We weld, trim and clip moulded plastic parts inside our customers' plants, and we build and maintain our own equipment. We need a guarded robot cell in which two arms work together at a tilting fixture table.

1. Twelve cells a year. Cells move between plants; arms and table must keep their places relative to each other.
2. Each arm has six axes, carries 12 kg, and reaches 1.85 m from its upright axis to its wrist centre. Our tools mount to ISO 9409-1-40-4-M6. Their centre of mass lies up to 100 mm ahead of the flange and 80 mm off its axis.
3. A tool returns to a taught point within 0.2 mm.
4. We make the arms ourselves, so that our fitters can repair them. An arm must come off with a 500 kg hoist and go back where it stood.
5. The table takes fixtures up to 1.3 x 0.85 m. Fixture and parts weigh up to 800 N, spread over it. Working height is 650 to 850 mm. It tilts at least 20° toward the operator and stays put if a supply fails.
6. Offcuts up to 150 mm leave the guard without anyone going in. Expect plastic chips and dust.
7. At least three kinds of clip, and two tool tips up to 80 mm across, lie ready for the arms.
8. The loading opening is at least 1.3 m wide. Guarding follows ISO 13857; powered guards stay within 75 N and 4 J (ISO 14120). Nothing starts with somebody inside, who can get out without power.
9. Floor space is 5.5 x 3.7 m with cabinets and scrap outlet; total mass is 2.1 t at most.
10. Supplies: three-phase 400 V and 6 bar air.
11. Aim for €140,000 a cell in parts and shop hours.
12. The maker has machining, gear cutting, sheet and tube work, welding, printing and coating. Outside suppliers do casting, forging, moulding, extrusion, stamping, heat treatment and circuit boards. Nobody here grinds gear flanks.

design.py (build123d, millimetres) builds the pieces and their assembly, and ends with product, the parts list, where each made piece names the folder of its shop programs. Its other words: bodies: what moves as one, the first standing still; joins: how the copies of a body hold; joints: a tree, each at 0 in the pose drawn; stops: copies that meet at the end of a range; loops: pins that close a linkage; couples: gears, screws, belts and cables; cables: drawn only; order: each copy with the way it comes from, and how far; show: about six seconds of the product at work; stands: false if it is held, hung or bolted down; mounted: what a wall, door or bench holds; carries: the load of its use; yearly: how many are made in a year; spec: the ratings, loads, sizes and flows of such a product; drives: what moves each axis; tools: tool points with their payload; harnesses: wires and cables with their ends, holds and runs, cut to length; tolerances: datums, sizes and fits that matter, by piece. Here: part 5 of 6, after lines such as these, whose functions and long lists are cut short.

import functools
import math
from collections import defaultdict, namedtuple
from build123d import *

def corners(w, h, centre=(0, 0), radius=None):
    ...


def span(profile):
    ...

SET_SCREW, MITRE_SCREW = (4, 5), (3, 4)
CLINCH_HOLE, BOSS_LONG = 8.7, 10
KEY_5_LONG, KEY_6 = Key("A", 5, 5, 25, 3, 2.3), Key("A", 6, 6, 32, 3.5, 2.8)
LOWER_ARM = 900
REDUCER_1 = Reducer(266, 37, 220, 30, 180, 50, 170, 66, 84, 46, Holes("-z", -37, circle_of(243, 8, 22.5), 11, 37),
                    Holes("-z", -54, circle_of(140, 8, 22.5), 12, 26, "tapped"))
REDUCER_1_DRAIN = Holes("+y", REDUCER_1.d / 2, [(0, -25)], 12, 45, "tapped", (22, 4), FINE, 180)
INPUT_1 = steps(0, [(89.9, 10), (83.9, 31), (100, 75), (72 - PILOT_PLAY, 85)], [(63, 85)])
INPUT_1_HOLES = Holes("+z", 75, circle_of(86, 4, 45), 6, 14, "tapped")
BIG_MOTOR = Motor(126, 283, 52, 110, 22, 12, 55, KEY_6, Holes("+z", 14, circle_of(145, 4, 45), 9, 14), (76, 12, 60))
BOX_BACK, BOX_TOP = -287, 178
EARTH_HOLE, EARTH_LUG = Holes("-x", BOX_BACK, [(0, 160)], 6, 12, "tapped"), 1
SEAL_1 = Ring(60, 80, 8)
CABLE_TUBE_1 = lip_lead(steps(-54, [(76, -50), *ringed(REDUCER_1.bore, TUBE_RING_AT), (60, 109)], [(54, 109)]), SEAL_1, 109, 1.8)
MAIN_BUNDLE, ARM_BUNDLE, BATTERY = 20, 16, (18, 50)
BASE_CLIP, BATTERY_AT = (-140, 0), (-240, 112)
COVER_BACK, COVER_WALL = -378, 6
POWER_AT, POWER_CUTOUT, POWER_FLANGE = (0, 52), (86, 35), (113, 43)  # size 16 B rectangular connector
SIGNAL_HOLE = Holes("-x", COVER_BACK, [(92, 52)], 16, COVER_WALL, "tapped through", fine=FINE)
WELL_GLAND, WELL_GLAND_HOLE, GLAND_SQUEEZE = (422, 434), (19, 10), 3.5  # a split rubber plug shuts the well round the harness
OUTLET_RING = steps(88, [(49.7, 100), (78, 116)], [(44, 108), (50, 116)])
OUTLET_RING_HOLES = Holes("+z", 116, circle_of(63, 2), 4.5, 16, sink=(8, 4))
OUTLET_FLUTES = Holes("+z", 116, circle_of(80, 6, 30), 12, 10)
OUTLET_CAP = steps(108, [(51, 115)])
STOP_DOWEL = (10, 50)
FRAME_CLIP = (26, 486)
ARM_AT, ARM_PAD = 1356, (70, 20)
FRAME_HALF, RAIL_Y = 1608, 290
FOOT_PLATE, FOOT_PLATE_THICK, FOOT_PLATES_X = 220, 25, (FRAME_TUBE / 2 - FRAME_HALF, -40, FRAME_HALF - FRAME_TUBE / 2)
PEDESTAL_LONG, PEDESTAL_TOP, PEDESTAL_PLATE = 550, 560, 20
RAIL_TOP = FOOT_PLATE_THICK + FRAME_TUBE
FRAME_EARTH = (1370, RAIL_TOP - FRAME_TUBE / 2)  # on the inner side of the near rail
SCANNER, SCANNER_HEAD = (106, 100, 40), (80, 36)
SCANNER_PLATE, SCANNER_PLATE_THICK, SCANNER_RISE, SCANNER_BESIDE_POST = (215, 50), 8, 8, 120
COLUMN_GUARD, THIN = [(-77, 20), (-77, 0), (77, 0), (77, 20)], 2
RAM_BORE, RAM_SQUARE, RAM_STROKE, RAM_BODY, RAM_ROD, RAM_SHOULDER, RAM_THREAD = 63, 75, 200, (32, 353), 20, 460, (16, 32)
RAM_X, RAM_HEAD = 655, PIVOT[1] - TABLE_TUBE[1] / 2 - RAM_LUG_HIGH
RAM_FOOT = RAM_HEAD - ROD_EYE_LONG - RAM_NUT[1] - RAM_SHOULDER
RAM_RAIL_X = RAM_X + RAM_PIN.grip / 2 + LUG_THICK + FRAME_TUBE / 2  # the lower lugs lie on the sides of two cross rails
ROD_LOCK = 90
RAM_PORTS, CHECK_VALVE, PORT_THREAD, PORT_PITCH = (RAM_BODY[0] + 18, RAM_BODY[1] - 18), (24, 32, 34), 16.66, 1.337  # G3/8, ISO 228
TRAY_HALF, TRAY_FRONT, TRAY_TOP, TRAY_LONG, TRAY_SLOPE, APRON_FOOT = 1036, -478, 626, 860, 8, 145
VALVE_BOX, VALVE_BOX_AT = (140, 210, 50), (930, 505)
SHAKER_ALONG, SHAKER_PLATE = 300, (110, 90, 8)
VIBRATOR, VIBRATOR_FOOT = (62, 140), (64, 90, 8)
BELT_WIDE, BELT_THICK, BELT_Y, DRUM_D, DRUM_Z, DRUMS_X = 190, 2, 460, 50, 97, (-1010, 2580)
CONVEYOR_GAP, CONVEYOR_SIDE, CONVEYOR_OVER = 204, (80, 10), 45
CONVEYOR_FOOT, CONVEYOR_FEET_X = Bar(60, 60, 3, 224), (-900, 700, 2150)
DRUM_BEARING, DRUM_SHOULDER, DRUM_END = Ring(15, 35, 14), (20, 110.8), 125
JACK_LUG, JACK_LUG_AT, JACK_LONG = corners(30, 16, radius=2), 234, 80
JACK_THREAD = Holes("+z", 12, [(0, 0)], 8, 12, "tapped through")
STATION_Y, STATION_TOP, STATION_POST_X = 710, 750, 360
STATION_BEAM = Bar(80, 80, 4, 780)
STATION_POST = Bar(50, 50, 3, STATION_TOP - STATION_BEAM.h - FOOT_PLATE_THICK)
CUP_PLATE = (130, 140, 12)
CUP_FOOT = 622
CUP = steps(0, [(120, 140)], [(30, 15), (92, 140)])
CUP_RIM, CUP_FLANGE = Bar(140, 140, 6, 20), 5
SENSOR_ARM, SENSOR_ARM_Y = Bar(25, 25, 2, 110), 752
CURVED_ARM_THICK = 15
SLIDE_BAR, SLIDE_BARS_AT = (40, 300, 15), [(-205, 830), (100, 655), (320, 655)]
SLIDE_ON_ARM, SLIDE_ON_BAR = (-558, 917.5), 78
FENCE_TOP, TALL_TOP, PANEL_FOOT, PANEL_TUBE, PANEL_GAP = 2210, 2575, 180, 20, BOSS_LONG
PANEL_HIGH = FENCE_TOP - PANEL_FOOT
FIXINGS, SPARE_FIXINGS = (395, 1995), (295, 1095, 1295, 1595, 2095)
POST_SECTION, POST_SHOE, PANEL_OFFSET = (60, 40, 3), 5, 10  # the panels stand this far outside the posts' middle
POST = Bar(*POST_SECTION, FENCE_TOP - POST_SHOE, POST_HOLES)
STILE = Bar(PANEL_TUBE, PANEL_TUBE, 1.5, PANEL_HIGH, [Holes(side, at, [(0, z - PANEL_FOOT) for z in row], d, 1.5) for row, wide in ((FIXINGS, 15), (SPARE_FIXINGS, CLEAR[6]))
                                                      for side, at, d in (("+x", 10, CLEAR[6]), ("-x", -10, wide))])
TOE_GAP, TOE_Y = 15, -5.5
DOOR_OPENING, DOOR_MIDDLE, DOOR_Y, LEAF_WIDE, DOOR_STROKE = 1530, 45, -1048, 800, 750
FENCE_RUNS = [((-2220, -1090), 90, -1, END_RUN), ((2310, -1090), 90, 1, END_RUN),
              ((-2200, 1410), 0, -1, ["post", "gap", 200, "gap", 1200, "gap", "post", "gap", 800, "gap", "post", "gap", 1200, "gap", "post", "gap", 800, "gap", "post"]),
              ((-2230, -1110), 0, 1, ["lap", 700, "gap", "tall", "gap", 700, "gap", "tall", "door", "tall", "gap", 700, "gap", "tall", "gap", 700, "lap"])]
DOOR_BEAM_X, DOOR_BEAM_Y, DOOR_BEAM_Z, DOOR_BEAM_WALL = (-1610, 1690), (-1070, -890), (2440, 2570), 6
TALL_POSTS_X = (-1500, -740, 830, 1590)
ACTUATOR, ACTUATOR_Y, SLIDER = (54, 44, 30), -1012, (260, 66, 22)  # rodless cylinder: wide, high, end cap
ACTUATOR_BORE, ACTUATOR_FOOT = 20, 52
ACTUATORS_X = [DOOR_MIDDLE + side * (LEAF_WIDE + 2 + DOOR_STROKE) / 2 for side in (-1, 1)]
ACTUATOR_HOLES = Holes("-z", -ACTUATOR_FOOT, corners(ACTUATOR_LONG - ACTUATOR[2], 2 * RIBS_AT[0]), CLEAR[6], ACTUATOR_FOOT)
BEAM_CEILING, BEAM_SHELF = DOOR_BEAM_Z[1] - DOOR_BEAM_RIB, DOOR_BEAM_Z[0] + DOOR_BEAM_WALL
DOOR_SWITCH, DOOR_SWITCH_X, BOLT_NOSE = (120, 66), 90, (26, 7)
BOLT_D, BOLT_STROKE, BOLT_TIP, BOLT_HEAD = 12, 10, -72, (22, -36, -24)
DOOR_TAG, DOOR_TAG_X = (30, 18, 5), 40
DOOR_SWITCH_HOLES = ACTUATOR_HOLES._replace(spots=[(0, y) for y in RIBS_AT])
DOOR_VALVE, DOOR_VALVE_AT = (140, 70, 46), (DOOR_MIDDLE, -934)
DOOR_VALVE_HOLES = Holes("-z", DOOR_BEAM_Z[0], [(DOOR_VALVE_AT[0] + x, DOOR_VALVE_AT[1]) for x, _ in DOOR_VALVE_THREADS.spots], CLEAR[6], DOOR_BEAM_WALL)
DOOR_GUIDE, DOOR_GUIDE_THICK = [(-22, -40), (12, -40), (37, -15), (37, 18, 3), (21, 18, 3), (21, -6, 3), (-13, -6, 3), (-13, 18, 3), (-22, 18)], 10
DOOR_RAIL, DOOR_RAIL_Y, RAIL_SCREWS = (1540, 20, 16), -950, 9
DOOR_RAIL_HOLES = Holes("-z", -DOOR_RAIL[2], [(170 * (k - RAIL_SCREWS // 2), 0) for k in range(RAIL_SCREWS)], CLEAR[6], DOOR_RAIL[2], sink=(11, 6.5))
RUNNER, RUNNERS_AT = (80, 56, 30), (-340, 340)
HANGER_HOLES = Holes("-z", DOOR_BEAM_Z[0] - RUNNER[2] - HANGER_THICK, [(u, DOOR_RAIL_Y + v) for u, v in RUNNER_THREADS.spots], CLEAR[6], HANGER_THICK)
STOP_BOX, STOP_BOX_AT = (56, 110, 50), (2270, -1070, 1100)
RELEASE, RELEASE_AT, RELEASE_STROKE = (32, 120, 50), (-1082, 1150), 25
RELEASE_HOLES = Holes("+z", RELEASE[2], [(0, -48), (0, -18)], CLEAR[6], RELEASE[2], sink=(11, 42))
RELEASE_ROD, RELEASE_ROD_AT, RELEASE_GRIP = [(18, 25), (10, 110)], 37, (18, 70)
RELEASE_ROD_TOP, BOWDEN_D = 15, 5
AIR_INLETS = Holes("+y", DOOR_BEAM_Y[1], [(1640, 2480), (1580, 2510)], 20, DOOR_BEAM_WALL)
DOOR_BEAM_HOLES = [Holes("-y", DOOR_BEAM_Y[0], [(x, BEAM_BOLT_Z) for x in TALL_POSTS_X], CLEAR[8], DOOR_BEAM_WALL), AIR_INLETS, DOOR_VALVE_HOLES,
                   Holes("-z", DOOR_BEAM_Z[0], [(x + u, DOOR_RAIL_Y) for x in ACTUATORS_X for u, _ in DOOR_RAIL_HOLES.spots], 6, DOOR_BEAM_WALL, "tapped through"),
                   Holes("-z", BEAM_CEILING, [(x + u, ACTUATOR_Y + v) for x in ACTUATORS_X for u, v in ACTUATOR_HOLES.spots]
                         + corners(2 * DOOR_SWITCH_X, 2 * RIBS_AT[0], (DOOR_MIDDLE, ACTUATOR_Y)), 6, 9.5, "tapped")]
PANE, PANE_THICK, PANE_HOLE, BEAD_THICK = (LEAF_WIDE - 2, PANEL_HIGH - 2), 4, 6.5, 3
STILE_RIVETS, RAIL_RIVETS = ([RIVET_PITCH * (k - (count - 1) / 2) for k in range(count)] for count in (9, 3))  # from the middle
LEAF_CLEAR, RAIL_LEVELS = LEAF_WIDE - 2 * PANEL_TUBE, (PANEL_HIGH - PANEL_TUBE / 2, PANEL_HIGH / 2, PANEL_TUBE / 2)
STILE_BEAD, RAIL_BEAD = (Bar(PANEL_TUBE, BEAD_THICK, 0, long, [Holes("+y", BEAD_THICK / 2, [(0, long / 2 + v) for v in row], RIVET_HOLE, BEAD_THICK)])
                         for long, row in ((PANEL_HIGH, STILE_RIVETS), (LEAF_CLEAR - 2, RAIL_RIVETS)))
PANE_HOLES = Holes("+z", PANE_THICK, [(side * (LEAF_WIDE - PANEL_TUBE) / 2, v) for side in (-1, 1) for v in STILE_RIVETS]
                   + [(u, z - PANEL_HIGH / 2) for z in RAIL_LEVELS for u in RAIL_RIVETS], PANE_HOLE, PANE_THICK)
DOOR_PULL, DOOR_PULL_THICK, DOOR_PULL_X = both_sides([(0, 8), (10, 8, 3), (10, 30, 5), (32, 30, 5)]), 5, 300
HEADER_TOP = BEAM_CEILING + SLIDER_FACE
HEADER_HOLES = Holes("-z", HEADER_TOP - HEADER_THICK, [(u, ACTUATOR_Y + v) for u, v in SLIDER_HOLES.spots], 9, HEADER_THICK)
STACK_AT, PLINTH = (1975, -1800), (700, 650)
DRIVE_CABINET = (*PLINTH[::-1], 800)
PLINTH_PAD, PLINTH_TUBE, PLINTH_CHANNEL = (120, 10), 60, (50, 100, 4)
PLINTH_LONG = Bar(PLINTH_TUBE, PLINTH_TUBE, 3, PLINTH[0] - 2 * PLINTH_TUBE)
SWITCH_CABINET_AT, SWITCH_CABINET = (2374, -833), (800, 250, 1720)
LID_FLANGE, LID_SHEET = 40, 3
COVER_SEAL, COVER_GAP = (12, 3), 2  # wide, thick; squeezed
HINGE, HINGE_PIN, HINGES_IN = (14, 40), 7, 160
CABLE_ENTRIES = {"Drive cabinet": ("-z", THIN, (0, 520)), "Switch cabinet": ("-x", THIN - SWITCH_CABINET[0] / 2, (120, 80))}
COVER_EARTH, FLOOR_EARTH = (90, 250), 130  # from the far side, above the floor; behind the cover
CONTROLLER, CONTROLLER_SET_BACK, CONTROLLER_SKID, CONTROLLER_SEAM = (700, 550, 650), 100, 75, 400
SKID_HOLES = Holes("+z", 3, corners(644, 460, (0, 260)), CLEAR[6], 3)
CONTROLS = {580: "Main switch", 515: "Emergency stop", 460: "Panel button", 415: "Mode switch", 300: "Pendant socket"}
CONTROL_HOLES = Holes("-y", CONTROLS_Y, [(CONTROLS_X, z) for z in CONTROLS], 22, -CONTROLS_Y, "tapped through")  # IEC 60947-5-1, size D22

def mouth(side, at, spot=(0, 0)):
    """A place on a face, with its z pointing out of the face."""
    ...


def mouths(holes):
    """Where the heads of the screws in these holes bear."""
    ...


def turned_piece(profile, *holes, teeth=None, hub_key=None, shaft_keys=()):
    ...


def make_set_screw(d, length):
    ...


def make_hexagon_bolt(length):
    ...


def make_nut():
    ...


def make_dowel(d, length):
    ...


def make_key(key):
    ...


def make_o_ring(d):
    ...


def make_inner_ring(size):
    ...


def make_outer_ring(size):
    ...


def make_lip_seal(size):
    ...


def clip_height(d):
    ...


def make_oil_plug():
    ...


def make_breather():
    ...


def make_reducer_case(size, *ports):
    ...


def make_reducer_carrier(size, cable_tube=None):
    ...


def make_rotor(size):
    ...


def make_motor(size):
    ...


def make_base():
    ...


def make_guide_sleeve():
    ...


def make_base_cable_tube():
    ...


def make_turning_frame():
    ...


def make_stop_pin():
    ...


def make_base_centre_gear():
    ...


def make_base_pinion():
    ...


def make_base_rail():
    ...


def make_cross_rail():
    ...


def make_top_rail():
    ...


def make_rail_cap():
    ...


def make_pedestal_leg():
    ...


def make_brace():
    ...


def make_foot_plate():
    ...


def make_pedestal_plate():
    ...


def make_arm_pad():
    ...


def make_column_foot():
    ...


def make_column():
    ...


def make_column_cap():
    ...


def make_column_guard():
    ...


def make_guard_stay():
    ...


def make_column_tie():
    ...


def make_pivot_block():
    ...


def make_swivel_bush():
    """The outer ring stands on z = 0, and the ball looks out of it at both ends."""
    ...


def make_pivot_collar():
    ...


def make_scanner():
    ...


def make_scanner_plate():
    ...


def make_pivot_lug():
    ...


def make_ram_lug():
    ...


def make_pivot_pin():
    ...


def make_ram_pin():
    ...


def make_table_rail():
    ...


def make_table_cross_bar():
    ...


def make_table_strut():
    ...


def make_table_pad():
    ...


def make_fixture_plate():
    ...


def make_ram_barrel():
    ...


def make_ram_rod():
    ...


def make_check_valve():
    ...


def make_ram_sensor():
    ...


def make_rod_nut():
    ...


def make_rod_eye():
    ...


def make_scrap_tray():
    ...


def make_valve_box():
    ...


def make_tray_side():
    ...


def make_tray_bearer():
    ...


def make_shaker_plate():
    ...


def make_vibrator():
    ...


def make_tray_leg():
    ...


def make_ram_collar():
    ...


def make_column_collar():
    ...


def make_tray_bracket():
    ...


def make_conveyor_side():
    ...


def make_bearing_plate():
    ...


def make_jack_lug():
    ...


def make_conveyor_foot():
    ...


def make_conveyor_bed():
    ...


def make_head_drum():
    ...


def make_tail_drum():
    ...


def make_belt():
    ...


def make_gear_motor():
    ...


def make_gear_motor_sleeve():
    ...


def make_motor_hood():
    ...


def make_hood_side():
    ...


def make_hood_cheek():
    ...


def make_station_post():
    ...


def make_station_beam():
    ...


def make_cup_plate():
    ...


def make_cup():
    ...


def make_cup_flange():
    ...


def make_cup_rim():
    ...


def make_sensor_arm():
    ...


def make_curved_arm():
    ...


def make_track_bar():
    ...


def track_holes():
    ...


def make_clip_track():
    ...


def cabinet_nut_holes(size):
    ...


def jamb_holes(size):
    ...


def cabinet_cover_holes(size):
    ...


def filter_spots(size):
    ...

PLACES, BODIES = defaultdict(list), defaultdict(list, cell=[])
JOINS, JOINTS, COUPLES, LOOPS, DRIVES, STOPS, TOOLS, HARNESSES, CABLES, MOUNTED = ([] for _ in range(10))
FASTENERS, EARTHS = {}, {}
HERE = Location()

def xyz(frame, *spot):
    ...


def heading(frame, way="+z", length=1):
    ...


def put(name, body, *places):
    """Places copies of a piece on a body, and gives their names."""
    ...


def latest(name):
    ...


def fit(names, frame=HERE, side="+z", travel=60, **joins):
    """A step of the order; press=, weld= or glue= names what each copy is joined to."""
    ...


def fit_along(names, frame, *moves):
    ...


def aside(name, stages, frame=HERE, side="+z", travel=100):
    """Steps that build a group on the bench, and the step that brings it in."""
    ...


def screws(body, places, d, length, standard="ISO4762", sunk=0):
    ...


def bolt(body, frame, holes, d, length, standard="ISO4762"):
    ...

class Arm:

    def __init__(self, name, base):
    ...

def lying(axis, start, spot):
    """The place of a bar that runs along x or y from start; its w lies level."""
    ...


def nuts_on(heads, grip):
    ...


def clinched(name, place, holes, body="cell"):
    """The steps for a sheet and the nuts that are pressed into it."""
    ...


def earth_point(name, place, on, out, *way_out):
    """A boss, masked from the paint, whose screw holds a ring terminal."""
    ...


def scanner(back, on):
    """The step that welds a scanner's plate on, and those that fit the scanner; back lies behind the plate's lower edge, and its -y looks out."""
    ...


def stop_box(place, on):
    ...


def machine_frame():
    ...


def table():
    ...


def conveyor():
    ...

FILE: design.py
def stations():
    feet = put("Foot plate", "cell", *[Pos(side * STATION_POST_X, STATION_Y) for side in (-1, 1)])
    posts = put("Station post", "cell", *[Pos(side * STATION_POST_X, STATION_Y, FOOT_PLATE_THICK) for side in (-1, 1)])
    half, top = STATION_BEAM.length / 2, CUP_FOOT + span(CUP)[1]
    beam = put("Station beam", "cell", lying("x", -half, (STATION_Y, STATION_TOP - STATION_BEAM.h / 2)))
    plates = put("Cup plate", "cell", *[mouth(side, at, (STATION_Y, top - CUP_PLATE[1] / 2)) for side, at in (("-x", -half), ("+x", half))])
    spots = [Pos(side * (half + CUP_PLATE[2] + CUP[0][0]), STATION_Y) for side in (-1, 1)]
    cups, flanges = put("Cup", "cell", *[at * Pos(0, 0, CUP_FOOT) for at in spots]), put("Cup flange", "cell", *[at * Pos(0, 0, top) for at in spots])
    bars = [Pos(*at, STATION_TOP) * Rot(0, 0, 180 * (at[1] < STATION_Y)) for at in SLIDE_BARS_AT]
    tracks = [at * Pos(0, SLIDE_ON_BAR, SLIDE_BAR[2]) for at in bars] + [Pos(*SLIDE_ON_ARM, STATION_TOP + CURVED_ARM_THICK) * Rot(0, 0, 90)]
    MOUNTED.extend(feet)
    return [fit(feet), fit(posts, weld=feet), fit(beam, weld=posts), fit(plates, weld=beam), fit(flanges, weld=plates), fit(cups, side="-z", weld=flanges),
            fit(rims := put("Cup rim", "cell", *[at * Pos(0, 0, top + CUP_FLANGE) for at in spots]), weld=flanges),
            fit(put("Sensor arm", "cell", mouth("-x", spots[0].position.X - CUP_RIM.w / 2, (SENSOR_ARM_Y, top + SENSOR_ARM.h / 2))), weld=rims[:1]),
            fit(put("Curved arm", "cell", Pos(0, 0, STATION_TOP)) + put("Track bar", "cell", *bars), weld=beam), fit(put("Clip track", "cell", *tracks)),
            screws("cell", [track * place for track in tracks for place in mouths(track_holes())], 6, 30),
            *stop_box(mouth("+y", STATION_Y + STATION_BEAM.w / 2 + BOSS_LONG, (0, STATION_TOP - STATION_BEAM.h / 2)) * Rot(0, 0, -90), beam)]


def stile_place(panel, wide, side, turn):
    return panel * Pos(side * (wide - PANEL_TUBE) / 2, 0) * Rot(0, 0, turn)


def panel_frame(body, place, wide, stile, rail, turns=(0, 0)):
    """A welded frame of two stiles and three rails; place is the middle of its lower edge."""
    stiles = put(stile, body, *[stile_place(place, wide, side, turn) for side, turn in zip((-1, 1), turns)])
    rails = put(rail, body, *[place * lying("x", PANEL_TUBE - wide / 2, (0, z)) for z in RAIL_LEVELS])
    JOINS.extend([bar, stiles[1], "weld"] for bar in rails)
    return stiles, rails, [fit(stiles), fit(rails, place, "+y", 30, weld=stiles[:1])]


def glazing(body, leaf, side, stiles, rails):
    pane, beads = leaf * mouth("+y", PANEL_TUBE / 2, (0, PANEL_HIGH / 2)), leaf * Pos(0, (PANEL_TUBE + BEAD_THICK) / 2 + PANE_THICK)
    top, middle, bottom = put("Rail bead", body, *[beads * Pos(-RAIL_BEAD.length / 2, 0, z) * Rot(0, 90, 0) for z in RAIL_LEVELS])
    pull = put("Door pull", body, beads * mouth("+x", -side * DOOR_PULL_X - DOOR_PULL_THICK / 2, (BEAD_THICK / 2, PANEL_HIGH / 2)))
    return [fit(put("Door pane", body, pane), side="+y"),
            fit([*put("Stile bead", body, *[stile_place(beads, LEAF_WIDE, edge, 0) for edge in (-1, 1)]), top, bottom], side="+y"),
            *aside(f"{body} pull", [fit([middle]), fit(pull, side="+y", weld=[middle])], side="+y"),
            fit(put("Blind rivet", body, *[pane * hole * Pos(0, 0, BEAD_THICK) for hole in mouths(PANE_HOLES)]), side="+y", travel=20,
                stake=[stile for stile in stiles for _ in STILE_RIVETS] + [rail for rail in rails[::-1] for _ in RAIL_RIVETS])]


def fence():
    shoes, posts, panels, gaps, nuts, fixings = [], {}, [], [], [], defaultdict(list)
    for start, direction, inside, items in FENCE_RUNS:
        run, x = Pos(*start) * Rot(0, 0, direction), 0
        for k, item in enumerate(items):
            if item in ("post", "tall"):
                place = run * Pos(x + POST.h / 2, inside * PANEL_OFFSET) * Rot(0, 0, 90 * inside)
                shoes += put("Post shoe", "cell", place)
                posts[put("Post" if item == "post" else "Tall post", "cell", place * Pos(0, 0, POST_SHOE))[0]] = xyz(place)[:2]
            elif item == "gap":
                gaps += [run * mouth("+x", x, (0, z)) for z in FIXINGS]
            elif isinstance(item, int):
                place = run * Pos(x + item / 2, 0, PANEL_FOOT) * Rot(0, 0, 90 - 90 * inside)
                turns = {}
                for side, beyond in ((-inside, items[:k][::-1]), (inside, items[k + 1:])):
                    neighbour = next(other for other in beyond if other != "gap")
                    turns[side] = 90 if neighbour == "lap" else 90 - 90 * side
                    heads = [stile_place(place, item, side, turns[side]) * mouth("-x", PANEL_TUBE / 2 - STILE.wall, spot) for spot in STILE.holes[0].spots]
                    way_out = tuple(heading(heads[0])), tuple(heading(place, "-y" if neighbour == "lap" else "+y"))
                    gaps += [head * mouth("-z", -STILE.wall) for head in heads if neighbour == "lap"]
                    if not isinstance(neighbour, int):
                        fixings[12, *way_out] += heads
                    elif item > neighbour:
                        spaced = beyond[0] == "gap"
                        fixings[25 if spaced else 12, *way_out] += heads
                        nuts.append(fit_along(nuts_on(heads, 2 * STILE.wall + PANEL_GAP * spaced), HERE, (way_out[0], -45), (way_out[1], 25), ("+z", TALL_TOP)))
                _, rails, stages = panel_frame("cell", place, item, "Stile", f"Rail {item}", (turns[-1], turns[1]))
                stages.append(fit(put(f"Mesh {item}", "cell", place), place, "-y", 30, weld=rails))
                if start[1] > 0:  # the back run
                    stages.append(fit(put(f"Toe plate {item}", "cell", place * mouth("-y", TOE_Y)), place, "-z", 30, weld=rails[-1:]))
                panels += aside(f"panel {len(panels) // 2 + 1}", stages, travel=FENCE_TOP)
            x += {"post": POST.h, "tall": POST.h, "gap": PANEL_GAP, "door": DOOR_OPENING, "lap": 0}.get(item, item)
    MOUNTED.extend(shoes)
    beside = [(gap, [post for post, at in posts.items() if math.dist(at, xyz(gap)[:2]) < POST.w]) for gap in gaps]
    bosses = fit(put("Weld boss M6", "cell", *[gap for gap, post in beside if post]), travel=20, weld=[post[0] for _, post in beside if post])
    x, y, z = STOP_BOX_AT
    stop = stop_box(mouth("-x", x - BOSS_LONG, (y, z)), ["Post-3"])
    for k in (3, len(PLACES["Post"])):
        plate, more = scanner(PLACES["Post"][k - 1] * Pos(POST.w / 2, -SCANNER_BESIDE_POST, RAIL_TOP - POST_SHOE) * Rot(0, 0, 90), [f"Post-{k}"])
        stop = [plate, *stop, *more]
    release_bosses, *release = escape_release()
    return [fit(shoes), fit(list(posts), weld=shoes), bosses, release_bosses, *stop, *doors(), *panels,
            fit(put("Spacer", "cell", *[gap for gap, post in beside if not post]), travel=20),
            *[fit_along(screws("cell", heads, 6, long)["put"], HERE, (out, 45), (off, 25), ("+z", TALL_TOP)) for (long, out, off), heads in fixings.items()], *nuts, *release]


def escape_release():
    face, (y, z), name = TALL_POSTS_X[3] + POST.h / 2, RELEASE_AT, "escape handle"
    place = mouth("+x", face + BOSS_LONG, RELEASE_AT) * Rot(0, 0, 180)
    pair = put("Escape release", "cell", place) + put("Escape handle", name, place)
    JOINTS.append({"name": name, "type": "slide", "on": "cell", "moves": name, "at": xyz(place, 0, RELEASE[1] / 2, RELEASE_ROD_AT), "axis": [0, 0, -1],
                   "range": [0, RELEASE_STROKE], "holds_by": pair})
    STOPS.extend({"joint": name, "at": at, "between": pair} for at in (0, RELEASE_STROKE))
    up, along, lane = [0, 0, 1], [-1, 0, 0], DOOR_BEAM_Y[0] + DOOR_BEAM_WALL + 2 * BOWDEN_D
    for side in (-1, 1):
        own_y, high, end = y + 4 * side, BEAM_CEILING - 22 + 6 * side, DOOR_MIDDLE + side * DOOR_SWITCH_X + DOOR_SWITCH[0] / 2
        way = [([face + 40, own_y, z + RELEASE[1] / 2], up), ([face + 3, own_y, z + 220], up), ([face + 3, own_y, FENCE_TOP + 60], up),
               ([face + 40, lane + 4 + 4 * side, DOOR_BEAM_Z[0]], up), ([face - 50, lane, high], along), ([end + 85 + 20 * side, lane, high], along),
               ([end, ACTUATOR_Y - DOOR_SWITCH[1] / 2 + 8, high], along)]
        CABLES.append({"d": BOWDEN_D, "finish": "black plastic", "through": [["cell", *station] for station in way]})
    return [fit(put("Weld boss M6", "cell", *[place * mouth("-z", 0, spot) for spot in RELEASE_HOLES.spots]), place, weld=["Tall post-4"]),
            fit(pair, place), bolt("cell", place, RELEASE_HOLES, 6, 16)]

def doors():
    beam, ends = put("Door beam", "cell", HERE), (sum(DOOR_BEAM_Y) / 2, sum(DOOR_BEAM_Z) / 2)
    heads, posts = [mouth("+y", DOOR_BEAM_Y[0] + DOOR_BEAM_WALL, spot) for spot in DOOR_BEAM_HOLES[0].spots], [f"Tall post-{k}" for k in (1, 2, 3, 4)]
    guides = put("Door guide", "cell", *[mouth("+x", x + (way - 0.5) * DOOR_GUIDE_THICK, (DOOR_Y, PANEL_FOOT)) for x, way in zip(TALL_POSTS_X[1:3], (1, -1))])
    inside = [fit(beam), fit(put("Beam cap", "cell", *[mouth(side, x, ends) for side, x in zip(("-x", "+x"), DOOR_BEAM_X)]), weld=beam),
              fit(put("Grommet", "cell", *mouths(AIR_INLETS)), side="+y", travel=20),
              fit_along(put("Door valve", "cell", Pos(*DOOR_VALVE_AT, BEAM_SHELF)), HERE, ("-y", 85), ("-z", 60)), bolt("cell", HERE, DOOR_VALVE_HOLES, 6, 16, "ISO7380")]
    leaves = []
    for side, x, name in zip((-1, 1), ACTUATORS_X, ("left door", "right door")):
        middle = x - side * DOOR_STROKE / 2
        barrel, switch, leaf = Pos(x, ACTUATOR_Y, BEAM_CEILING), Pos(DOOR_MIDDLE + side * DOOR_SWITCH_X, ACTUATOR_Y, BEAM_CEILING), Pos(middle, DOOR_Y, PANEL_FOOT)
        pair = put("Door cylinder", "cell", barrel) + put("Door carriage", name, Pos(middle, ACTUATOR_Y, BEAM_CEILING))
        lock, track = put("Door switch", "cell", switch) + put("Door bolt", f"{name} bolt", switch), Pos(x, DOOR_RAIL_Y, DOOR_BEAM_Z[0])
        guide = put("Door rail", "cell", track) + put("Door runner", name, *[Pos(middle + u, DOOR_RAIL_Y, DOOR_BEAM_Z[0]) for u in RUNNERS_AT])
        inside += [fit(pair, side="-z", travel=140), bolt("cell", barrel, ACTUATOR_HOLES, 6, 60), fit(lock, side="-z", travel=140), bolt("cell", switch, DOOR_SWITCH_HOLES, 6, 60),
                   fit(guide[:1], side="-z"), bolt("cell", track, DOOR_RAIL_HOLES, 6, 16), fit(guide[1:], side="+x" if side > 0 else "-x", travel=DOOR_RAIL[0])]
        stiles, rails, stages = panel_frame(name, leaf, LEAF_WIDE, "Leaf stile", "Leaf rail")
        if side < 0:
            pegs = [stile_place(leaf, LEAF_WIDE, 1, 0) * place for place in mouths(STILE.holes[0])]
            stages += [fit(put("Door peg", name, *pegs), side="+x"), screws(name, [peg * mouth("-z", -STILE.wall) for peg in pegs], 6, 12, sunk=PANEL_TUBE)]
        stages += [fit(header := put("Door header", name, Pos(middle, 0)), weld=rails[:1]),
                   fit(put("Door hanger", name, *[Pos(middle + u, 0) for u in RUNNERS_AT]), side="+y", weld=header),
                   *glazing(name, leaf, side, stiles, rails)]
        hung = fit_along(["@" + name], HERE, ("+x", side * (LEAF_WIDE + PANEL_TUBE)), ("-z", 80), ("+y", 200), ("+z", TALL_TOP))
        leaves += [{"group": name, "steps": stages}, {**hung, "aside": {lock[1]: [0, 0, BOLT_STROKE]}},
                   *[bolt(name, Pos(middle + u, 0), HANGER_HOLES, 6, 16) for u in RUNNERS_AT], bolt(name, Pos(middle, 0), HEADER_HOLES, 8, 16, "ISO7380")]
        tag = put("Door tag", name, Pos(DOOR_MIDDLE + side * (DOOR_SWITCH_X + DOOR_TAG_X), ACTUATOR_Y, HEADER_TOP))
        JOINS.append([*tag, *header, "glue"])
        leaves.append(fit_along(tag, HERE, ("+z", 2), ("+y", 36), ("-z", 140)))
        JOINTS.append({"name": name, "type": "slide", "on": "cell", "moves": name, "at": [middle, DOOR_RAIL_Y, DOOR_BEAM_Z[0] - DOOR_RAIL[2] / 2], "axis": [side, 0, 0],
                       "range": [0, DOOR_STROKE], "after": {f"{name} bolt": BOLT_STROKE}})
        JOINTS.append({"name": f"{name} bolt", "type": "slide", "on": "cell", "moves": f"{name} bolt", "at": xyz(switch, 0, 0, -ACTUATOR_FOOT), "axis": [0, 0, 1], "range": [0, BOLT_STROKE]})
        STOPS.extend({"joint": f"{name} bolt", "at": at, "between": lock} for at in (0, BOLT_STROKE))
        DRIVES.append({"joint": f"{name} bolt", "by": lock, "rated": 10, "peak": 30, "speed": 100})
        STOPS.extend({"joint": name, "at": at, "between": pair} for at in (0, DOOR_STROKE))
        DRIVES.append({"joint": name, "by": pair, "rated": 55, "peak": 72, "speed": 250})  # a leaf of 25 kg overshoots to 0.46 m/s, or 2.7 J: under the 75 N and 4 J of ISO 14120
    return [fit(put("Weld boss M8", "cell", *[head * mouth("-z", -DOOR_BEAM_WALL) for head in heads]), side="+y", weld=posts), fit(guides, side="+y", weld=posts[1:3]),
            *aside("door beam", inside, side="+y"), fit_along(screws("cell", heads, 8, 16, "ISO7380")["put"], HERE, ("+y", 20), ("-z", 70)), *leaves]


def cabinet(name, place, size, wall, pierced, hinged=False):
    """The shell, the steps that weld it up, and those that close it; wall is its far side, and pierced takes the cables."""
    shell, back = put(f"{name} shell", "cell", place), place * mouth("+y", size[1] - THIN + COVER_GAP, (0, size[2] / 2)) * Rot(0, 0, 180)
    stages = [fit(shell)]
    for end, at in ((f"{name} floor", place), (f"{name} roof", place * Pos(0, 0, size[2]) * Rot(0, 180, 0))):
        stages += aside(end.lower(), clinched(end, at, cabinet_nut_holes(size)), place, "+y", size[1])
        JOINS.append([latest(end), shell[0], "weld"])
    for turn in (0, 180):
        jamb = back * Rot(0, 0, turn) * Pos(THIN - size[0] / 2, 0, -COVER_GAP - LID_SHEET)
        stages += aside(f"{name} jamb {turn}".lower(), clinched(f"{name} jamb", jamb, jamb_holes(size)), back)
        JOINS.append([latest(f"{name} jamb"), wall if turn else shell[0], "weld"])
    entry = place * mouth(*CABLE_ENTRIES[name])
    u, v = size[0] / 2 - COVER_EARTH[0], COVER_EARTH[1] - size[2] / 2
    stages += [*earth_point(name, place * Pos(-u, size[1] - FLOOR_EARTH, LID_SHEET), [latest(f"{name} floor")], "+x", ("+y", 2 * FLOOR_EARTH)),
               fit(put("Cable plate", "cell", entry), entry, snap=[pierced])]
    door = [fit(cover := put(f"{name} cover", "cell", back)), *earth_point(f"{name} cover", back * mouth("-z", 0, (u, v)), cover, "+y"),
            fit(put("Cabinet filter", "cell", *[back * Pos(*at) for at in filter_spots(size)]), back, snap=cover)]
    if hinged:
        knuckles = [back * Pos(size[0] / 2 + HINGE[0] / 2 + 1, side * (size[2] / 2 - HINGES_IN)) for side in (-1, 1)]
        stages.append(fit(put("Hinge pin", "cell", *knuckles), back, "+x", weld=[wall]))
        door.insert(1, fit(put("Hinge socket", "cell", *knuckles), back, "+x", weld=cover))
    return shell, stages, [fit(put(f"{name} seal", "cell", back * Pos(0, 0, -COVER_SEAL[1])), back, glue=[latest(f"{name} jamb")]),
                           {"group": f"{name} cover".lower(), "steps": door}, fit_along([f"@{name} cover".lower()], back, ("+y", HINGE[1]), ("+z", 100)),
                           bolt("cell", back, cabinet_cover_holes(size), 6, 16, "ISO7380")]


def cabinets():
    (wide, deep), middle = PLINTH, Pos(STACK_AT[0], STACK_AT[1] + PLINTH[1] / 2)
    tube_z, channel_z = PLINTH_PAD[1] + PLINTH_TUBE / 2, PLINTH_PAD[1] + PLINTH_TUBE
    pads = put("Plinth pad", "cell", *[middle * Pos(*at) * Rot(0, 0, 90 * k) for k, at in enumerate(corners(wide - PLINTH_PAD[0], deep - PLINTH_PAD[0] - 30, (0, -15)))])
    sides = put("Plinth side", "cell", *[middle * lying("y", -deep / 2, (side * (wide - PLINTH_TUBE) / 2, tube_z)) for side in (-1, 1)])
    rails = put("Plinth rail", "cell", *[middle * lying("x", -PLINTH_LONG.length / 2, (side * (deep - PLINTH_TUBE) / 2, tube_z)) for side in (-1, 1)])
    channels = put("Plinth channel", "cell", *[middle * Rot(0, 0, turn) * Pos(wide / 2, 0, channel_z) for turn in (180, 0)])
    foot = channel_z + PLINTH_CHANNEL[1]
    shell, drive, drive_cover = cabinet("Drive cabinet", at := middle * Pos(-wide / 2, 0, foot) * Rot(0, 0, -90), DRIVE_CABINET, "Drive cabinet back-1", "Drive cabinet floor-1")
    drive.insert(1, fit(put("Drive cabinet back", "cell", at * mouth("+x", -deep / 2)), side="+y", weld=[*shell, "Drive cabinet floor-1", "Drive cabinet roof-1"]))
    JOINS.extend([["Drive cabinet floor-1", channel, "weld"] for channel in channels] + [[rail, sides[1], "weld"] for rail in rails])
    _, switch, switch_cover = cabinet("Switch cabinet", Pos(*SWITCH_CABINET_AT) * Rot(0, 0, -90), SWITCH_CABINET, *["Switch cabinet shell-1"] * 2, hinged=True)
    front = Pos(STACK_AT[0], STACK_AT[1] + CONTROLLER_SET_BACK, foot + DRIVE_CABINET[2])
    unit = put("Controller trim", "cell", front) + put("Controller", "cell", front)
    controls = [put(name, "cell", front * place)[0] for name, place in zip(CONTROLS.values(), mouths(CONTROL_HOLES))]
    heads = [front * mouth("-z", -LID_SHEET, spot) for spot in SKID_HOLES.spots]
    nuts = [fit_along(nuts_on(pair, LID_SHEET + SKID_HOLES.depth), HERE, ("+z", 12), (out, 70)) for pair, out in ((heads[:2], "-y"), (heads[2:], "+y"))]
    MOUNTED.extend([*pads, "Switch cabinet floor-1"])
    plinth = [fit(sides), fit(rails, weld=sides[:1]), fit(pads, side="-z", weld=[sides[0], sides[1], sides[1], sides[0]]), fit(channels, weld=sides)]
    return [*aside("drive cabinet", plinth + drive), fit(unit), screws("cell", heads, 6, 16, "ISO7380"), *nuts, *drive_cover, fit(controls, side="-y"),
            *aside("switch cabinet", switch), *switch_cover]


# Supplies of each arm, all from the controller:
#   six three-phase drives, 400 V: 6 A to motors 1 and 2, 2.2 A to motor 3, 1.2 A to motors 4 to 6; power socket, pins 1 to 24
#   brake release, 24 V, 3 A, which the stop circuit cuts with the drives, and 24 V for the release buttons; power socket, pins 25 to 27,
#     through the brake board, which fuses both at 4 A, to the six brakes
#   measuring, 24 V, fused at 0.25 A, and the RS-422 link; signal socket to the measurement board, which excites and reads the six resolvers
#   3.6 V from the battery, behind a fuse and a diode, keeps the measurement board counting turns for 1.5 years with the controller off
#   protective earth: from the power socket's leading earth contact, through a splice, to each motor and to a screw of its own in the base
#   the screens of the resolver and link cables have pins of their own, and are earthed at a post of the measurement board
# The clips at the elbow are tightened with axis 3 in the middle of its range. The wires lie loose in their braid for 250 along that axis and 370 along axis 1:
# without the bends they twist 510 and 490 degrees a metre each way, and the resolver cables bear 570.
MOTOR_AMPS, BRAKE_AMPS = (6, 6, 2.2, 1.2, 1.2, 1.2), (0.75, 0.75, 0.4, 0.3, 0.3, 0.3)
PHASES = {"U": "black", "V": "brown", "W": "grey"}
RESOLVER_CORES = ("white", "brown", "green", "yellow", "grey", "pink", "black")  # the last is the screen's sleeved drain wire
LINK_NETS = ("+24V", "GND", "RXA", "RXB", "TXY", "TXZ", "SCREEN")
SIGNAL_CABLE = {"kind": "3x2x0.08 screened robot cable", "d": 3.5}
BASE_LEADS = {"power": 215, "earth": 215, "earths": 95, "brakes": 215, "brake supply": 215, "signal": 240, "resolvers 1": 140, "resolvers 2": 130, "link": 160, "battery": 170, "backup": 170}
MOTOR_LEADS = [("frame fork", 160), ("frame fork", 200), ("elbow fork", 125), ("wrist fork", 85), ("wrist fork", 140), ("wrist fork", 115)]


def resolver_nets(axis):
    return f"EXC{(axis + 2) // 3}", "GND", f"SIN{axis}", "VMID", f"COS{axis}", "VMID", "SCREEN"


def wire_arm(arm):
    base, frame, lower, housing = arm.base, arm.frame, arm.lower, arm.housing
    forward = heading(base, "+x")
    ends = {"power": {"on": latest("Base cover"), "drawn": latest("Power socket"), "by": "heavy-duty 40", "amps": 10, "at": xyz(arm.cover, COVER_BACK + 10, *POWER_AT), "out": forward},
            "signal": {"on": latest("Base cover"), "drawn": latest("Signal socket"), "by": "M12 8", "at": xyz(arm.cover, COVER_BACK + 9, *SIGNAL_HOLE.spots[0]), "out": forward},
            "earth": {"on": latest("Earth screw"), "by": "ring M6", "at": xyz(base, BOX_BACK, *EARTH_HOLE.spots[0]), "out": [0, 0, -1], "row": heading(base, "-x")},
            "earths": {"by": "splice", "at": xyz(base, -260, 35, 14), "along": forward},
            "battery": {"on": latest("Battery"), "by": "lead", "at": xyz(base, BATTERY_AT[0] - BATTERY[1] / 2, BATTERY_AT[1], clip_height(BATTERY[0])),
                        "out": heading(base, "-x"), "row": heading(base, "+y"), "pitch": 4},
            **{name: {"board": latest("Brake board"), "ref": ref} for name, ref in (("brake supply", "J1"), ("brakes", "J2"))},
            **{name: {"board": latest("Measurement board"), "ref": f"J{k + 1}", "keyed": "label"} for k, name in enumerate(("link", "backup", "resolvers 1", "resolvers 2"))}}
    wires = [[net, f"power.{25 + k}", f"brake supply.{k + 1}", f"0.5 mm2 {colour} flex", 3] for k, (net, colour) in enumerate((("RELEASE", "orange"), ("+24V_BUTTON", "red"), ("0V", "blue")))]
    wires += [["BAT", "battery.1", "backup.1", "AWG24 red", 0.01], ["GND", "battery.2", "backup.2", "AWG24 black", 0.01],
              *[["PE", end, "earths.1", "1.5 mm2 green-yellow flex"] for end in ("power.PE", "earth.1")]]
    cables = [{**SIGNAL_CABLE, "from": "signal", "to": "link", "cores": [[net, str(k + 1), str(k + 1), RESOLVER_CORES[k], 0.15] for k, net in enumerate(LINK_NETS)]}]
    for axis, (motor, size, place) in arm.motors.items():
        (x, y, z), (group, slot) = size.sockets, divmod(axis - 1, 3)
        for name, side, plug in zip(("motor", "resolver"), (-1, 1), ("M17 6", "M12 8") if size is BIG_MOTOR else ("Mini-Fit 2x3", "Micro-Fit 2x4")):
            ends[f"{name} {axis}"] = {"on": motor, "by": plug, "at": xyz(place, x, side * y, z), "out": heading(place), "row": heading(place, "+y"), "keyed": "length and label"}
        section = 1 if size is BIG_MOTOR else 0.5
        wires += [[f"{phase}{axis}", f"power.{4 * axis - 3 + k}", f"motor {axis}.{k + 1}", f"{section} mm2 {colour} flex 600 V", MOTOR_AMPS[axis - 1]]
                  for k, (phase, colour) in enumerate(PHASES.items())]
        wires += [["PE", "earths.1", f"motor {axis}.4", f"{section} mm2 green-yellow flex 600 V"],
                  [f"BRAKE{axis}", f"brakes.{axis}", f"motor {axis}.5", "AWG22 red flex", BRAKE_AMPS[axis - 1]],
                  ["0V", f"brakes.{axis + 6}", f"motor {axis}.6", "AWG22 blue flex", BRAKE_AMPS[axis - 1]]]
        nets = resolver_nets(axis)
        cables.append({**SIGNAL_CABLE, "from": f"resolvers {group + 1}", "to": f"resolver {axis}",
                       "cores": [[net, str(len(nets) * slot + k + 1), str(k + 1), RESOLVER_CORES[k], 0.02] for k, net in enumerate(nets)]})
    holds = {**arm.holds,
             "base fork": {"at": xyz(base, -180, 0, 22), "along": forward},
             "frame fork": {"at": xyz(frame, FRAME_CLIP[0], clip_height(MAIN_BUNDLE), FRAME_CLIP[1] + 45), "along": heading(frame)},
             "elbow fork": {"at": xyz(housing, -46, 165, -20), "along": heading(housing, Vector(-0.92, 0, -0.38).normalized())},
             "wrist fork": {"at": xyz(housing, -110, 0, 55), "along": heading(housing)}}
    ways = [*[[end, long, "base fork"] for end, long in BASE_LEADS.items()], ["base fork", 41, "base"],
            ["base", 590, xyz(base, -30, 0, 45), xyz(base, 0, 0, 140), xyz(base, 0, 0, 300), xyz(frame, *WELL_GLAND_HOLE, sum(WELL_GLAND) / 2), "frame"], ["frame", 45, "frame fork"],
            ["frame fork", 780, xyz(frame, 70, -30, 610), xyz(lower, 0, -95, 225), xyz(lower, 0, -134, 300), "arm low"], ["arm low", 252, "arm high"],
            ["arm high", 600, xyz(lower, 0, -170, 790), xyz(lower, 0, -178, 860), xyz(lower, 0, -135, LOWER_ARM), xyz(lower, 0, 0, LOWER_ARM), "housing"],
            ["housing", 75, "elbow fork"], ["elbow fork", 235, xyz(housing, -100, 110, -30), xyz(housing, -108, 35, 5), "wrist fork"],
            *[[fork, long, f"{name} {axis}"] for axis, (fork, long) in enumerate(MOTOR_LEADS, 1) for name in ("motor", "resolver")]]
    runs = [{"via": way, "cover": "sleeve" if "frame fork" in way else "braid"} for way in ways]  # closed sleeves wherever it runs in the open
    HARNESSES.append({"name": arm.own("arm").capitalize(), "after": "@" + arm.own("bottom plate"), "ends": ends, "holds": holds, "runs": runs, "wires": wires, "cables": cables})


# The cell's own drives take 24 V and 6 bar from the switch cabinet, behind its stop circuit:
#   the box on the apron fuses and switches the conveyor, 4 A, and the tray's vibrator, 1.3 A, and holds the rams' 5/3 valve; each ram's supply opens its other check valve
#   its 3/2 valve frees the rod locks only while the table moves behind locked doors; a stop or a loss of air or power clamps them
#   the block in the door beam lowers the air to 2.3 bar; its 5/3 valves fill both chambers in the middle, so that every stroke starts against a throttled cushion
#   a stop dumps that air, and a hand can move an unlocked door; a soft start fills both chambers again, and no stroke begins before the pressure switch says so
#   the two locking door switches, the three floor scanners and the two inner emergency stops lie in the controller's safety circuit, which is reset from outside
#   the arms go in only with the table down, and the doors unlock only with it at an end and clamped; the machine frame and the cabinets' covers are earthed
def hoses(name, after, source, trunk, holds, units, out, ports):
    """Hoses from a source along a trunk to a fork; each port is the way on from there, and last its own place."""
    ends = {f"port {k}": {"on": unit, "by": "fitting", "at": way[-1], "out": out} for k, (unit, way) in enumerate(zip(units, ports), 1)}
    HARNESSES.append({"name": name, "after": after, "ends": {"air": source, **ends}, "holds": holds,
                      "runs": [["air", *trunk, "fork"], *[["fork", *way[:-1], end] for end, way in zip(ends, ports)]],
                      "cables": [{"kind": "PU hose 6x4", "d": 6, "from": "air", "to": end} for end in ends]})


def feed(name, after, end, way, far_end, nets=(), amps=0.3):
    """A hose, or a cable with these nets, from a unit past its holds to where it leaves for the switch cabinet."""
    cores = [[net, str(k), str(k), colour, amps] for k, (net, colour) in enumerate(zip(nets, ("brown", "white", "blue", "black", "grey", "pink", "violet")), 1)]
    section, d = (1, 8.5) if amps > 1 else (0.34, 5) if amps > 0.1 else (0.14, 3)
    line = {"kind": f"{len(nets)}x{section} cable", "d": d, "cores": cores} if nets else {"kind": "PU hose 8x6", "d": 8}
    stations = [f"clip {k}" if isinstance(item, dict) else item for k, item in enumerate(way)]
    HARNESSES.append({"name": name, "after": after, "ends": {"unit": {**end, "keyed": "label"}, "cabinet": {"by": "open", **far_end}},
                      "holds": {clip_name: item for clip_name, item in zip(stations, way) if isinstance(item, dict)},
                      "runs": [["unit", *stations, "cabinet"]], "cables": [{**line, "from": "unit", "to": "cabinet"}]})


def outlet(slot, by):
    """A socket behind the box on the apron, and the way down from it."""
    x, z = VALVE_BOX_AT[0] + 24 * slot, VALVE_BOX_AT[1]
    end = {"on": "Valve box-1", "by": by, "at": [x, TRAY_FRONT - THIN / 2, z], "out": [0, 1, 0], "row": [0, 0, 1]}
    return end, [[x, TRAY_FRONT + 110, z - 70], [x, TRAY_FRONT + 120, RAIL_TOP + 90]]


def taped(on, at, side):
    return {"by": "tape", "on": on, "at": at, "along": heading(HERE, side)}


def wire_rams():
    for k, (side, lead, stops, last) in enumerate(((-1, 555, (780, 130, -520), 250), (1, 595, (780,), 135)), 1):
        x, (source, way) = side * RAM_X, outlet(k - 3, "fitting")
        holds = {f"rail {at}": taped("Base rail-1", [at, 20 * side - RAIL_Y, RAIL_TOP + 8.5], "-x") for at in stops}
        trunk = [lead, *way, *[word for hold in holds for word in (hold, 652)][:-1], last]
        holds["fork"] = taped(f"Cross rail-{4 * k - 2}", [side * (RAM_RAIL_X - 25), -185, RAIL_TOP + 8.5], "+y")
        (low, high), face = (RAM_FOOT + z for z in RAM_PORTS), -RAM_SQUARE / 2
        valves = [f"Ram check valve-{2 * k - 1}", f"Ram check valve-{2 * k}"]
        ports = [[145, [x, face - CHECK_VALVE[2], low]], [385, [x, face - CHECK_VALVE[2], high]], [465, [x, face, RAM_FOOT + RAM_BODY[1] + ROD_LOCK / 2]]]
        hoses(f"Ram {k} air", "Rod eye-2", source, trunk, holds, [*valves, f"Ram barrel-{k}"], [0, -1, 0], ports)
        for name, shift in (("raise", -8), ("lower", 8)):
            ends = {end: {"on": valve, "by": "fitting", "at": [x + shift, face - 22, z + way * CHECK_VALVE[0] / 2], "out": [0, 0, way]}
                    for end, valve, z, way in zip(("low", "high"), valves, (low, high), (1, -1))}
            HARNESSES.append({"name": f"Ram {k} {name} pilot", "after": "Rod eye-2", "ends": ends, "runs": [["low", 270, "high"]],
                              "cables": [{"kind": "PU hose 4x2.5", "d": 4, "from": "low", "to": "high"}]})
    for slot, name, by, nets in ((0, "Table air feed", "fitting", ()), (1, "Table control", "lead", ("+24V", "RAISE", "0V", "LOWER", "BELT", "FREE", "SHAKE"))):
        end, way = outlet(slot, by)
        x = end["at"][0] - 40
        feed(name, "Rod eye-2", end, [525, *way, taped("Base rail-1", [x, -RAIL_Y, RAIL_TOP + 5], "+y"), 280], {"at": [x, -60, 6], "out": [0, -1, 0]}, nets, 5.6)


def wire_doors():
    (valve_x, valve_y), low, port_y, port_z = DOOR_VALVE_AT, BEAM_SHELF + 6, ACTUATOR_Y + SLIDER[1] / 2, BEAM_CEILING - ACTUATOR[1] / 2

    def on_valve(side, y, z, by):
        return {"on": "Door valve-1", "by": by, "at": [valve_x + side * DOOR_VALVE[0] / 2, y, BEAM_SHELF + z], "out": [side, 0, 0], "row": [0, 0, 1]}

    for k, (side, x) in enumerate(zip((-1, 1), ACTUATORS_X), 1):
        ports = [[618 - math.copysign(48, side * u), [x + 0.8 * u, valve_y, port_z - 20], [x + u, port_y, port_z]] for u, _ in ACTUATOR_HOLES.spots[:2]]
        holds = {name: taped("Door beam-1", [x - side * back, valve_y - 16, low], "+x" if side > 0 else "-x") for name, back in (("first", 500), ("second", 250), ("fork", 0))}
        hoses(f"Door {k} air", "Door switch-2", on_valve(side, valve_y - 22, 22, "fitting"), [212, "first", 251, "second", 251], holds, [f"Door cylinder-{k}"] * 2, [0, 1, 0], ports)
    switches = [{"on": f"Door switch-{k}", "by": "M12 5", "at": [DOOR_MIDDLE + side * DOOR_SWITCH_X, port_y, port_z - 4 - 11 * side], "out": [0, 1, 0], "exit": [1, 0, 0]}
                for k, side in ((1, -1), (2, 1))]
    for name, end, lane, long, inlet, beside, nets in (
            ("Door air feed", on_valve(1, valve_y + 2, 12, "fitting"), 2, 160, 0, (0, 0), ()),
            ("Door control", on_valve(1, valve_y + 20, 12, "M12 5"), 16, 120, 1, (3.2, -1.8), ("OPEN", "SHUT", "0V", "FILL", "FILLED")),
            ("Door 1 switch", switches[0], 32, 340, 1, (-3.2, -1.8), ("+24V", "SAFE1A", "0V", "SAFE1B", "UNLOCK")),
            ("Door 2 switch", switches[1], 24, 165, 1, (0, 3.7), ("+24V", "SAFE2A", "0V", "SAFE2B", "UNLOCK"))):
        x, z = (at + shift for at, shift in zip(AIR_INLETS.spots[inlet], beside))
        first, second, third = (taped("Door beam-1", [at, valve_y + lane, low - 1], "+x") for at in (270, 760, 1250))
        feed(name, "Door switch-2", end, [long, first, 490, second, 490, third, round(x) - 1185, [x - 150, valve_y + lane / 2 - 5, z - 10], [x - 30, valve_y - 5, z]],
             {"at": [x, DOOR_BEAM_Y[1] + 15, z], "out": [0, -1, 0]}, nets)


def wire_safety():
    def socket(name, k, by, spot, out):
        place = PLACES[name][k - 1]
        return {"on": f"{name}-{k}", "by": by, "at": xyz(place, *spot), "out": heading(place, out)}

    for k, (net, long, tail) in enumerate((("DOWN", 160, 215), ("UP", 355, 200)), 1):
        x = RAM_RAIL_X + 12 * k
        feed(f"Table {net.lower()}", "Rod eye-2", socket("Ram sensor", k, "lead", (0, 0, 0), "+x"), [long, taped("Cross rail-6", [x, 130, RAIL_TOP + 2], "+y"), tail, [x + 40, 190 - 12 * k, RAIL_TOP + 4]],
             {"at": [RAM_RAIL_X + 122, 190 - 12 * k, 6], "out": [-1, 0, 0]}, ("+24V", net, "0V"), 0.05)
    for k, place in enumerate(PLACES["Floor scanner"], 1):
        end = socket("Floor scanner", k, "M12 5", (0, -SCANNER[1], SCANNER[2] / 2), "-y")
        feed(f"Scanner {k}", "Floor scanner-3", end, [225], {"at": [*xyz(place, 0, -3 * SCANNER[1], 0)[:2], 6], "out": heading(place, "+y")}, ("+24V", "CLEARA", "0V", "CLEARB", "RESET"))
    rear, front = (socket("Stop box", k, "lead", (0, STOP_BOX[1] / 2, STOP_BOX[2] / 4), "+y") for k in (1, 2))
    (x, y, z), channels = STOP_BOX_AT, ("TESTA", "STOPA", "TESTB", "STOPB")
    first, second, third = (taped("Post-3", [x - 3, y, z - down], "-z") for down in (200, 520, 840))
    feed("Front stop", "Floor scanner-3", front, [155, first, 320, second, 320, third, 450, [x - 50, y, 130], [x - 160, y + 40, 8]], {"at": [x - 180, y + 150, 6], "out": [0, -1, 0]}, channels)
    y = STATION_Y + STATION_POST.h / 2 + 3
    first, second = (taped("Station post-2", [STATION_POST_X, y, z], "-z") for z in (560, 200))
    feed("Rear stop", "Floor scanner-3", rear, [205, taped("Station beam-1", [250, STATION_Y + STATION_BEAM.w / 2 + 3, rear["at"][2]], "+x"), 225, first, 360, second, 335],
         {"at": [STATION_POST_X + 220, y, 6], "out": [-1, 0, 0]}, channels)
    floor = {"by": "open", "at": [FRAME_EARTH[0] - 40, -100, 6], "out": [0, -1, 0]}
    for name, start, long, end in (("Frame", EARTHS["frame"], 180, floor), *[(name, EARTHS[name], 400, EARTHS[f"{name} cover"]) for name in ("Drive cabinet", "Switch cabinet")]):
        HARNESSES.append({"name": f"{name} earth", "ends": {"stud": start, "far end": end}, "runs": [["stud", long, "far end"]],
                          "after": f"{name} seal-1" if "on" in end else "Rod eye-2", "wires": [["PE", "stud.1", "far end.1", "6 mm2 green-yellow flex"]]})


def wire_conveyor():
    source, way = outlet(2, "M12 power 4")
    motor_y, foot_x = BELT_Y + CONVEYOR_GAP / 2 + CONVEYOR_SIDE[1] + 36, CONVEYOR_FEET_X[2] - CONVEYOR_FOOT.w / 2 - 4
    holds = {"near rail": taped("Base rail-1", [VALVE_BOX_AT[0] + 10, -RAIL_Y, RAIL_TOP + 4], "+y"), "far rail": taped("Base rail-2", [1300, RAIL_Y, FOOT_PLATE_THICK - 4], "+y"),
             "foot": taped("Conveyor foot-3", [foot_x, BELT_Y + 60, 20], "+y")}
    HARNESSES.append({"name": "Conveyor", "after": "Rod eye-2", "holds": holds,
                      "ends": {"box": source, "motor": {"on": "Conveyor motor-1", "by": "lead", "at": [DRUMS_X[1] - 120, motor_y, DRUM_Z + 4], "out": [0, 0, -1]}},
                      "runs": [["box", 485, *way, "near rail"],
                               {"via": ["near rail", 0, [VALVE_BOX_AT[0] + 10, -210, RAIL_TOP + 4], [1100, -60, 5], [1300, 180, 5], "far rail",
                                        946, [1340, 400, 5], [foot_x - 70, 420, 5], "foot", 478, [foot_x, motor_y, 12], [DRUMS_X[1] - 170, motor_y, 8], "motor"], "dressed": True}],
                      "cables": [{"kind": "2x1 cable", "d": 6, "from": "box", "to": "motor", "cores": [["+24V", "1", "1", "brown", 4], ["0V", "3", "2", "blue", 4]]}]})


def wire_vibrator():
    source, seat = outlet(1.5, "M12 4")[0], PLACES["Tray vibrator"][0]
    source["at"][2] += 22
    holds = {f"bar {x}": taped("Tray bearer-2", xyz(seat, x, 0, 3 - SHAKER_PLATE[2]), "-x") for x in (820, 520, 220)}
    end = {"on": "Tray vibrator-1", "by": "lead", "at": xyz(seat, VIBRATOR[1] / 2, 0, VIBRATOR[0] / 2), "out": [1, 0, 0]}
    HARNESSES.append({"name": "Vibrator", "after": "Rod eye-2", "holds": holds, "ends": {"box": source, "motor": end},
                      "runs": [["box", 335, "bar 820", 300, "bar 520", 300, "bar 220", 165, "motor"]],
                      "cables": [{"kind": "2x0.5 cable", "d": 5, "from": "box", "to": "motor", "cores": [["+24V", "1", "1", "brown", 1.3], ["0V", "3", "2", "blue", 1.3]]}]})


ARMS = [Arm(name, Rot(0, 0, turn) * Pos(-ARM_AT, 0, PEDESTAL_TOP + ARM_PAD[1])) for name, turn in (("left", 0), ("right", 180))]
ORDER = [*machine_frame(), *conveyor(), *stations(), *table(), *ARMS[0].build(), *ARMS[1].build(), *fence(), *cabinets()]

wire_rams()
wire_doors()
wire_safety()
wire_conveyor()
wire_vibrator()


def copies(name, piece):
    return [place * piece for place in PLACES[name]]


if __name__ == "__main__":
    assembly = Compound(children=[
        *copies("Base rail", make_base_rail()),  # Base rail
        *copies("Foot plate", make_foot_plate()),  # Foot plate
        *copies("Pedestal leg", make_pedestal_leg()),  # Pedestal leg
        *copies("Rail cap", make_rail_cap()),  # Rail cap
        *copies("Brace", make_brace()),  # Brace
        *copies("Top rail", make_top_rail()),  # Top rail
        *copies("Cross rail", make_cross_rail()),  # Cross rail
        *copies("Pedestal plate", make_pedestal_plate()),  # Pedestal plate
        *copies("Arm pad", make_arm_pad()),  # Arm pad
        *copies("Guide sleeve", make_guide_sleeve()),  # Guide sleeve
        *copies("Floor scanner", make_scanner()),  # Floor scanner
        *copies("Scanner plate", make_scanner_plate()),  # Scanner plate
        *copies("Ram lug", make_ram_lug()),  # Ram lug
        *copies("Tray leg", make_tray_leg()),  # Tray leg
        *copies("Tray bearer", make_tray_bearer()),  # Tray bearer
        *copies("Shaker plate", make_shaker_plate()),  # Shaker plate
        *copies("Tray vibrator", make_vibrator()),  # Tray vibrator
        *copies("Tray bracket", make_tray_bracket()),  # Tray bracket
        *copies("Conveyor side", make_conveyor_side()),  # Conveyor side
        *copies("Conveyor foot", make_conveyor_foot()),  # Conveyor foot
        *copies("Conveyor bed", make_conveyor_bed()),  # Conveyor bed

        *copies("Tail drum", make_tail_drum()),  # Tail drum
        *copies("Head drum", make_head_drum()),  # Head drum
        *copies("Conveyor motor", make_gear_motor()),  # Conveyor motor
        *copies("Conveyor motor sleeve", make_gear_motor_sleeve()),  # Conveyor motor sleeve
        *copies("Belt", make_belt()),  # Belt
        *copies("Key 6", make_key(KEY_6)),  # Key 6
        *copies("Bearing plate", make_bearing_plate()),  # Bearing plate
        *copies("Drum bearing inner ring", make_inner_ring(DRUM_BEARING)),  # Drum bearing inner ring
        *copies("Drum bearing outer ring", make_outer_ring(DRUM_BEARING)),  # Drum bearing outer ring
        *copies("Hexagon bolt", make_hexagon_bolt(20)),  # Hexagon bolt
        *copies("Jack lug", make_jack_lug()),  # Jack lug
        *copies("Jack screw", make_set_screw(JACK_THREAD.d, JACK_LONG)),  # Jack screw
        *copies("Hood cheek", make_hood_cheek()),  # Hood cheek
        *copies("Motor hood", make_motor_hood()),  # Motor hood
        *copies("Hood side", make_hood_side()),  # Hood side
        *copies("Column foot", make_column_foot()),  # Column foot
        *copies("Column", make_column()),  # Column
        *copies("Column cap", make_column_cap()),  # Column cap
        *copies("Guard stay", make_guard_stay()),  # Guard stay
        *copies("Pivot block", make_pivot_block()),  # Pivot block
        *copies("Column guard", make_column_guard()),  # Column guard
        *copies("Pivot bush", make_swivel_bush()),  # Pivot bush
        *copies("Pivot collar", make_pivot_collar()),  # Pivot collar
        *copies("Column tie", make_column_tie()),  # Column tie
        *copies("Station post", make_station_post()),  # Station post
        *copies("Station beam", make_station_beam()),  # Station beam
        *copies("Cup plate", make_cup_plate()),  # Cup plate
        *copies("Cup", make_cup()),  # Cup
        *copies("Cup flange", make_cup_flange()),  # Cup flange
        *copies("Cup rim", make_cup_rim()),  # Cup rim
        *copies("Sensor arm", make_sensor_arm()),  # Sensor arm
        *copies("Curved arm", make_curved_arm()),  # Curved arm
        *copies("Track bar", make_track_bar()),  # Track bar
        *copies("Clip track", make_clip_track()),  # Clip track
        *copies("Table rail", make_table_rail()),  # Table rail
        *copies("Table cross bar", make_table_cross_bar()),  # Table cross bar
        *copies("Table strut", make_table_strut()),  # Table strut
        *copies("Table pad", make_table_pad()),  # Table pad
        *copies("Pivot lug", make_pivot_lug()),  # Pivot lug
        *copies("Ram barrel", make_ram_barrel()),  # Ram barrel
        *copies("Ram rod", make_ram_rod()),  # Ram rod
        *copies("Ram check valve", make_check_valve()),  # Ram check valve
        *copies("Ram sensor", make_ram_sensor()),  # Ram sensor
        *copies("Rod nut", make_rod_nut()),  # Rod nut
        *copies("Rod eye", make_rod_eye()),  # Rod eye
        *copies("Ram pin", make_ram_pin()),  # Ram pin
        *copies("Pivot pin", make_pivot_pin()),  # Pivot pin
        *copies("Scrap tray", make_scrap_tray()),  # Scrap tray
        *copies("Tray side", make_tray_side()),  # Tray side
        *copies("Ram collar", make_ram_collar()),  # Ram collar
        *copies("Column collar", make_column_collar()),  # Column collar
        *copies("Valve box", make_valve_box()),  # Valve box
        *copies("Nut", make_nut()),  # Nut
        *copies("Fixture plate", make_fixture_plate()),  # Fixture plate
        *copies("Turning frame", make_turning_frame()),  # Turning frame
        *copies("Base reducer case", make_reducer_case(REDUCER_1, REDUCER_1_DRAIN)),  # Base reducer case
        *copies("Base reducer input", turned_piece(INPUT_1, INPUT_1_HOLES)),  # Base reducer input
        *copies("Base centre gear", make_base_centre_gear()),  # Base centre gear
        *copies("Main motor", make_motor(BIG_MOTOR)),  # Main motor
        *copies("Main motor rotor", make_rotor(BIG_MOTOR)),  # Main motor rotor
        *copies("Base pinion", make_base_pinion()),  # Base pinion
        *copies("Base reducer carrier", make_reducer_carrier(REDUCER_1, CABLE_TUBE_1)),  # Base reducer carrier
        *copies("Base seal", make_lip_seal(SEAL_1)),  # Base seal
        *copies("O-ring 220", make_o_ring(220)),  # O-ring 220
        *copies("O-ring 110", make_o_ring(110)),  # O-ring 110
        *copies("Base cable tube", make_base_cable_tube()),  # Base cable tube
        *copies("O-ring 63", make_o_ring(63)),  # O-ring 63
        *copies("Stop pin", make_stop_pin()),  # Stop pin
        *copies("Stop dowel", make_dowel(*STOP_DOWEL)),  # Stop dowel
        *copies("Base", make_base()),  # Base
        *copies("Set screw", make_set_screw(*SET_SCREW)),  # Set screw
        *copies("Hose outlet", turned_piece(OUTLET_RING, OUTLET_RING_HOLES, OUTLET_FLUTES)),  # Hose outlet
        *copies("Outlet cap", turned_piece(OUTLET_CAP)),  # Outlet cap
        *copies("Oil plug", make_oil_plug()),  # Oil plug
        *copies("Breather", make_breather()),  # Breather
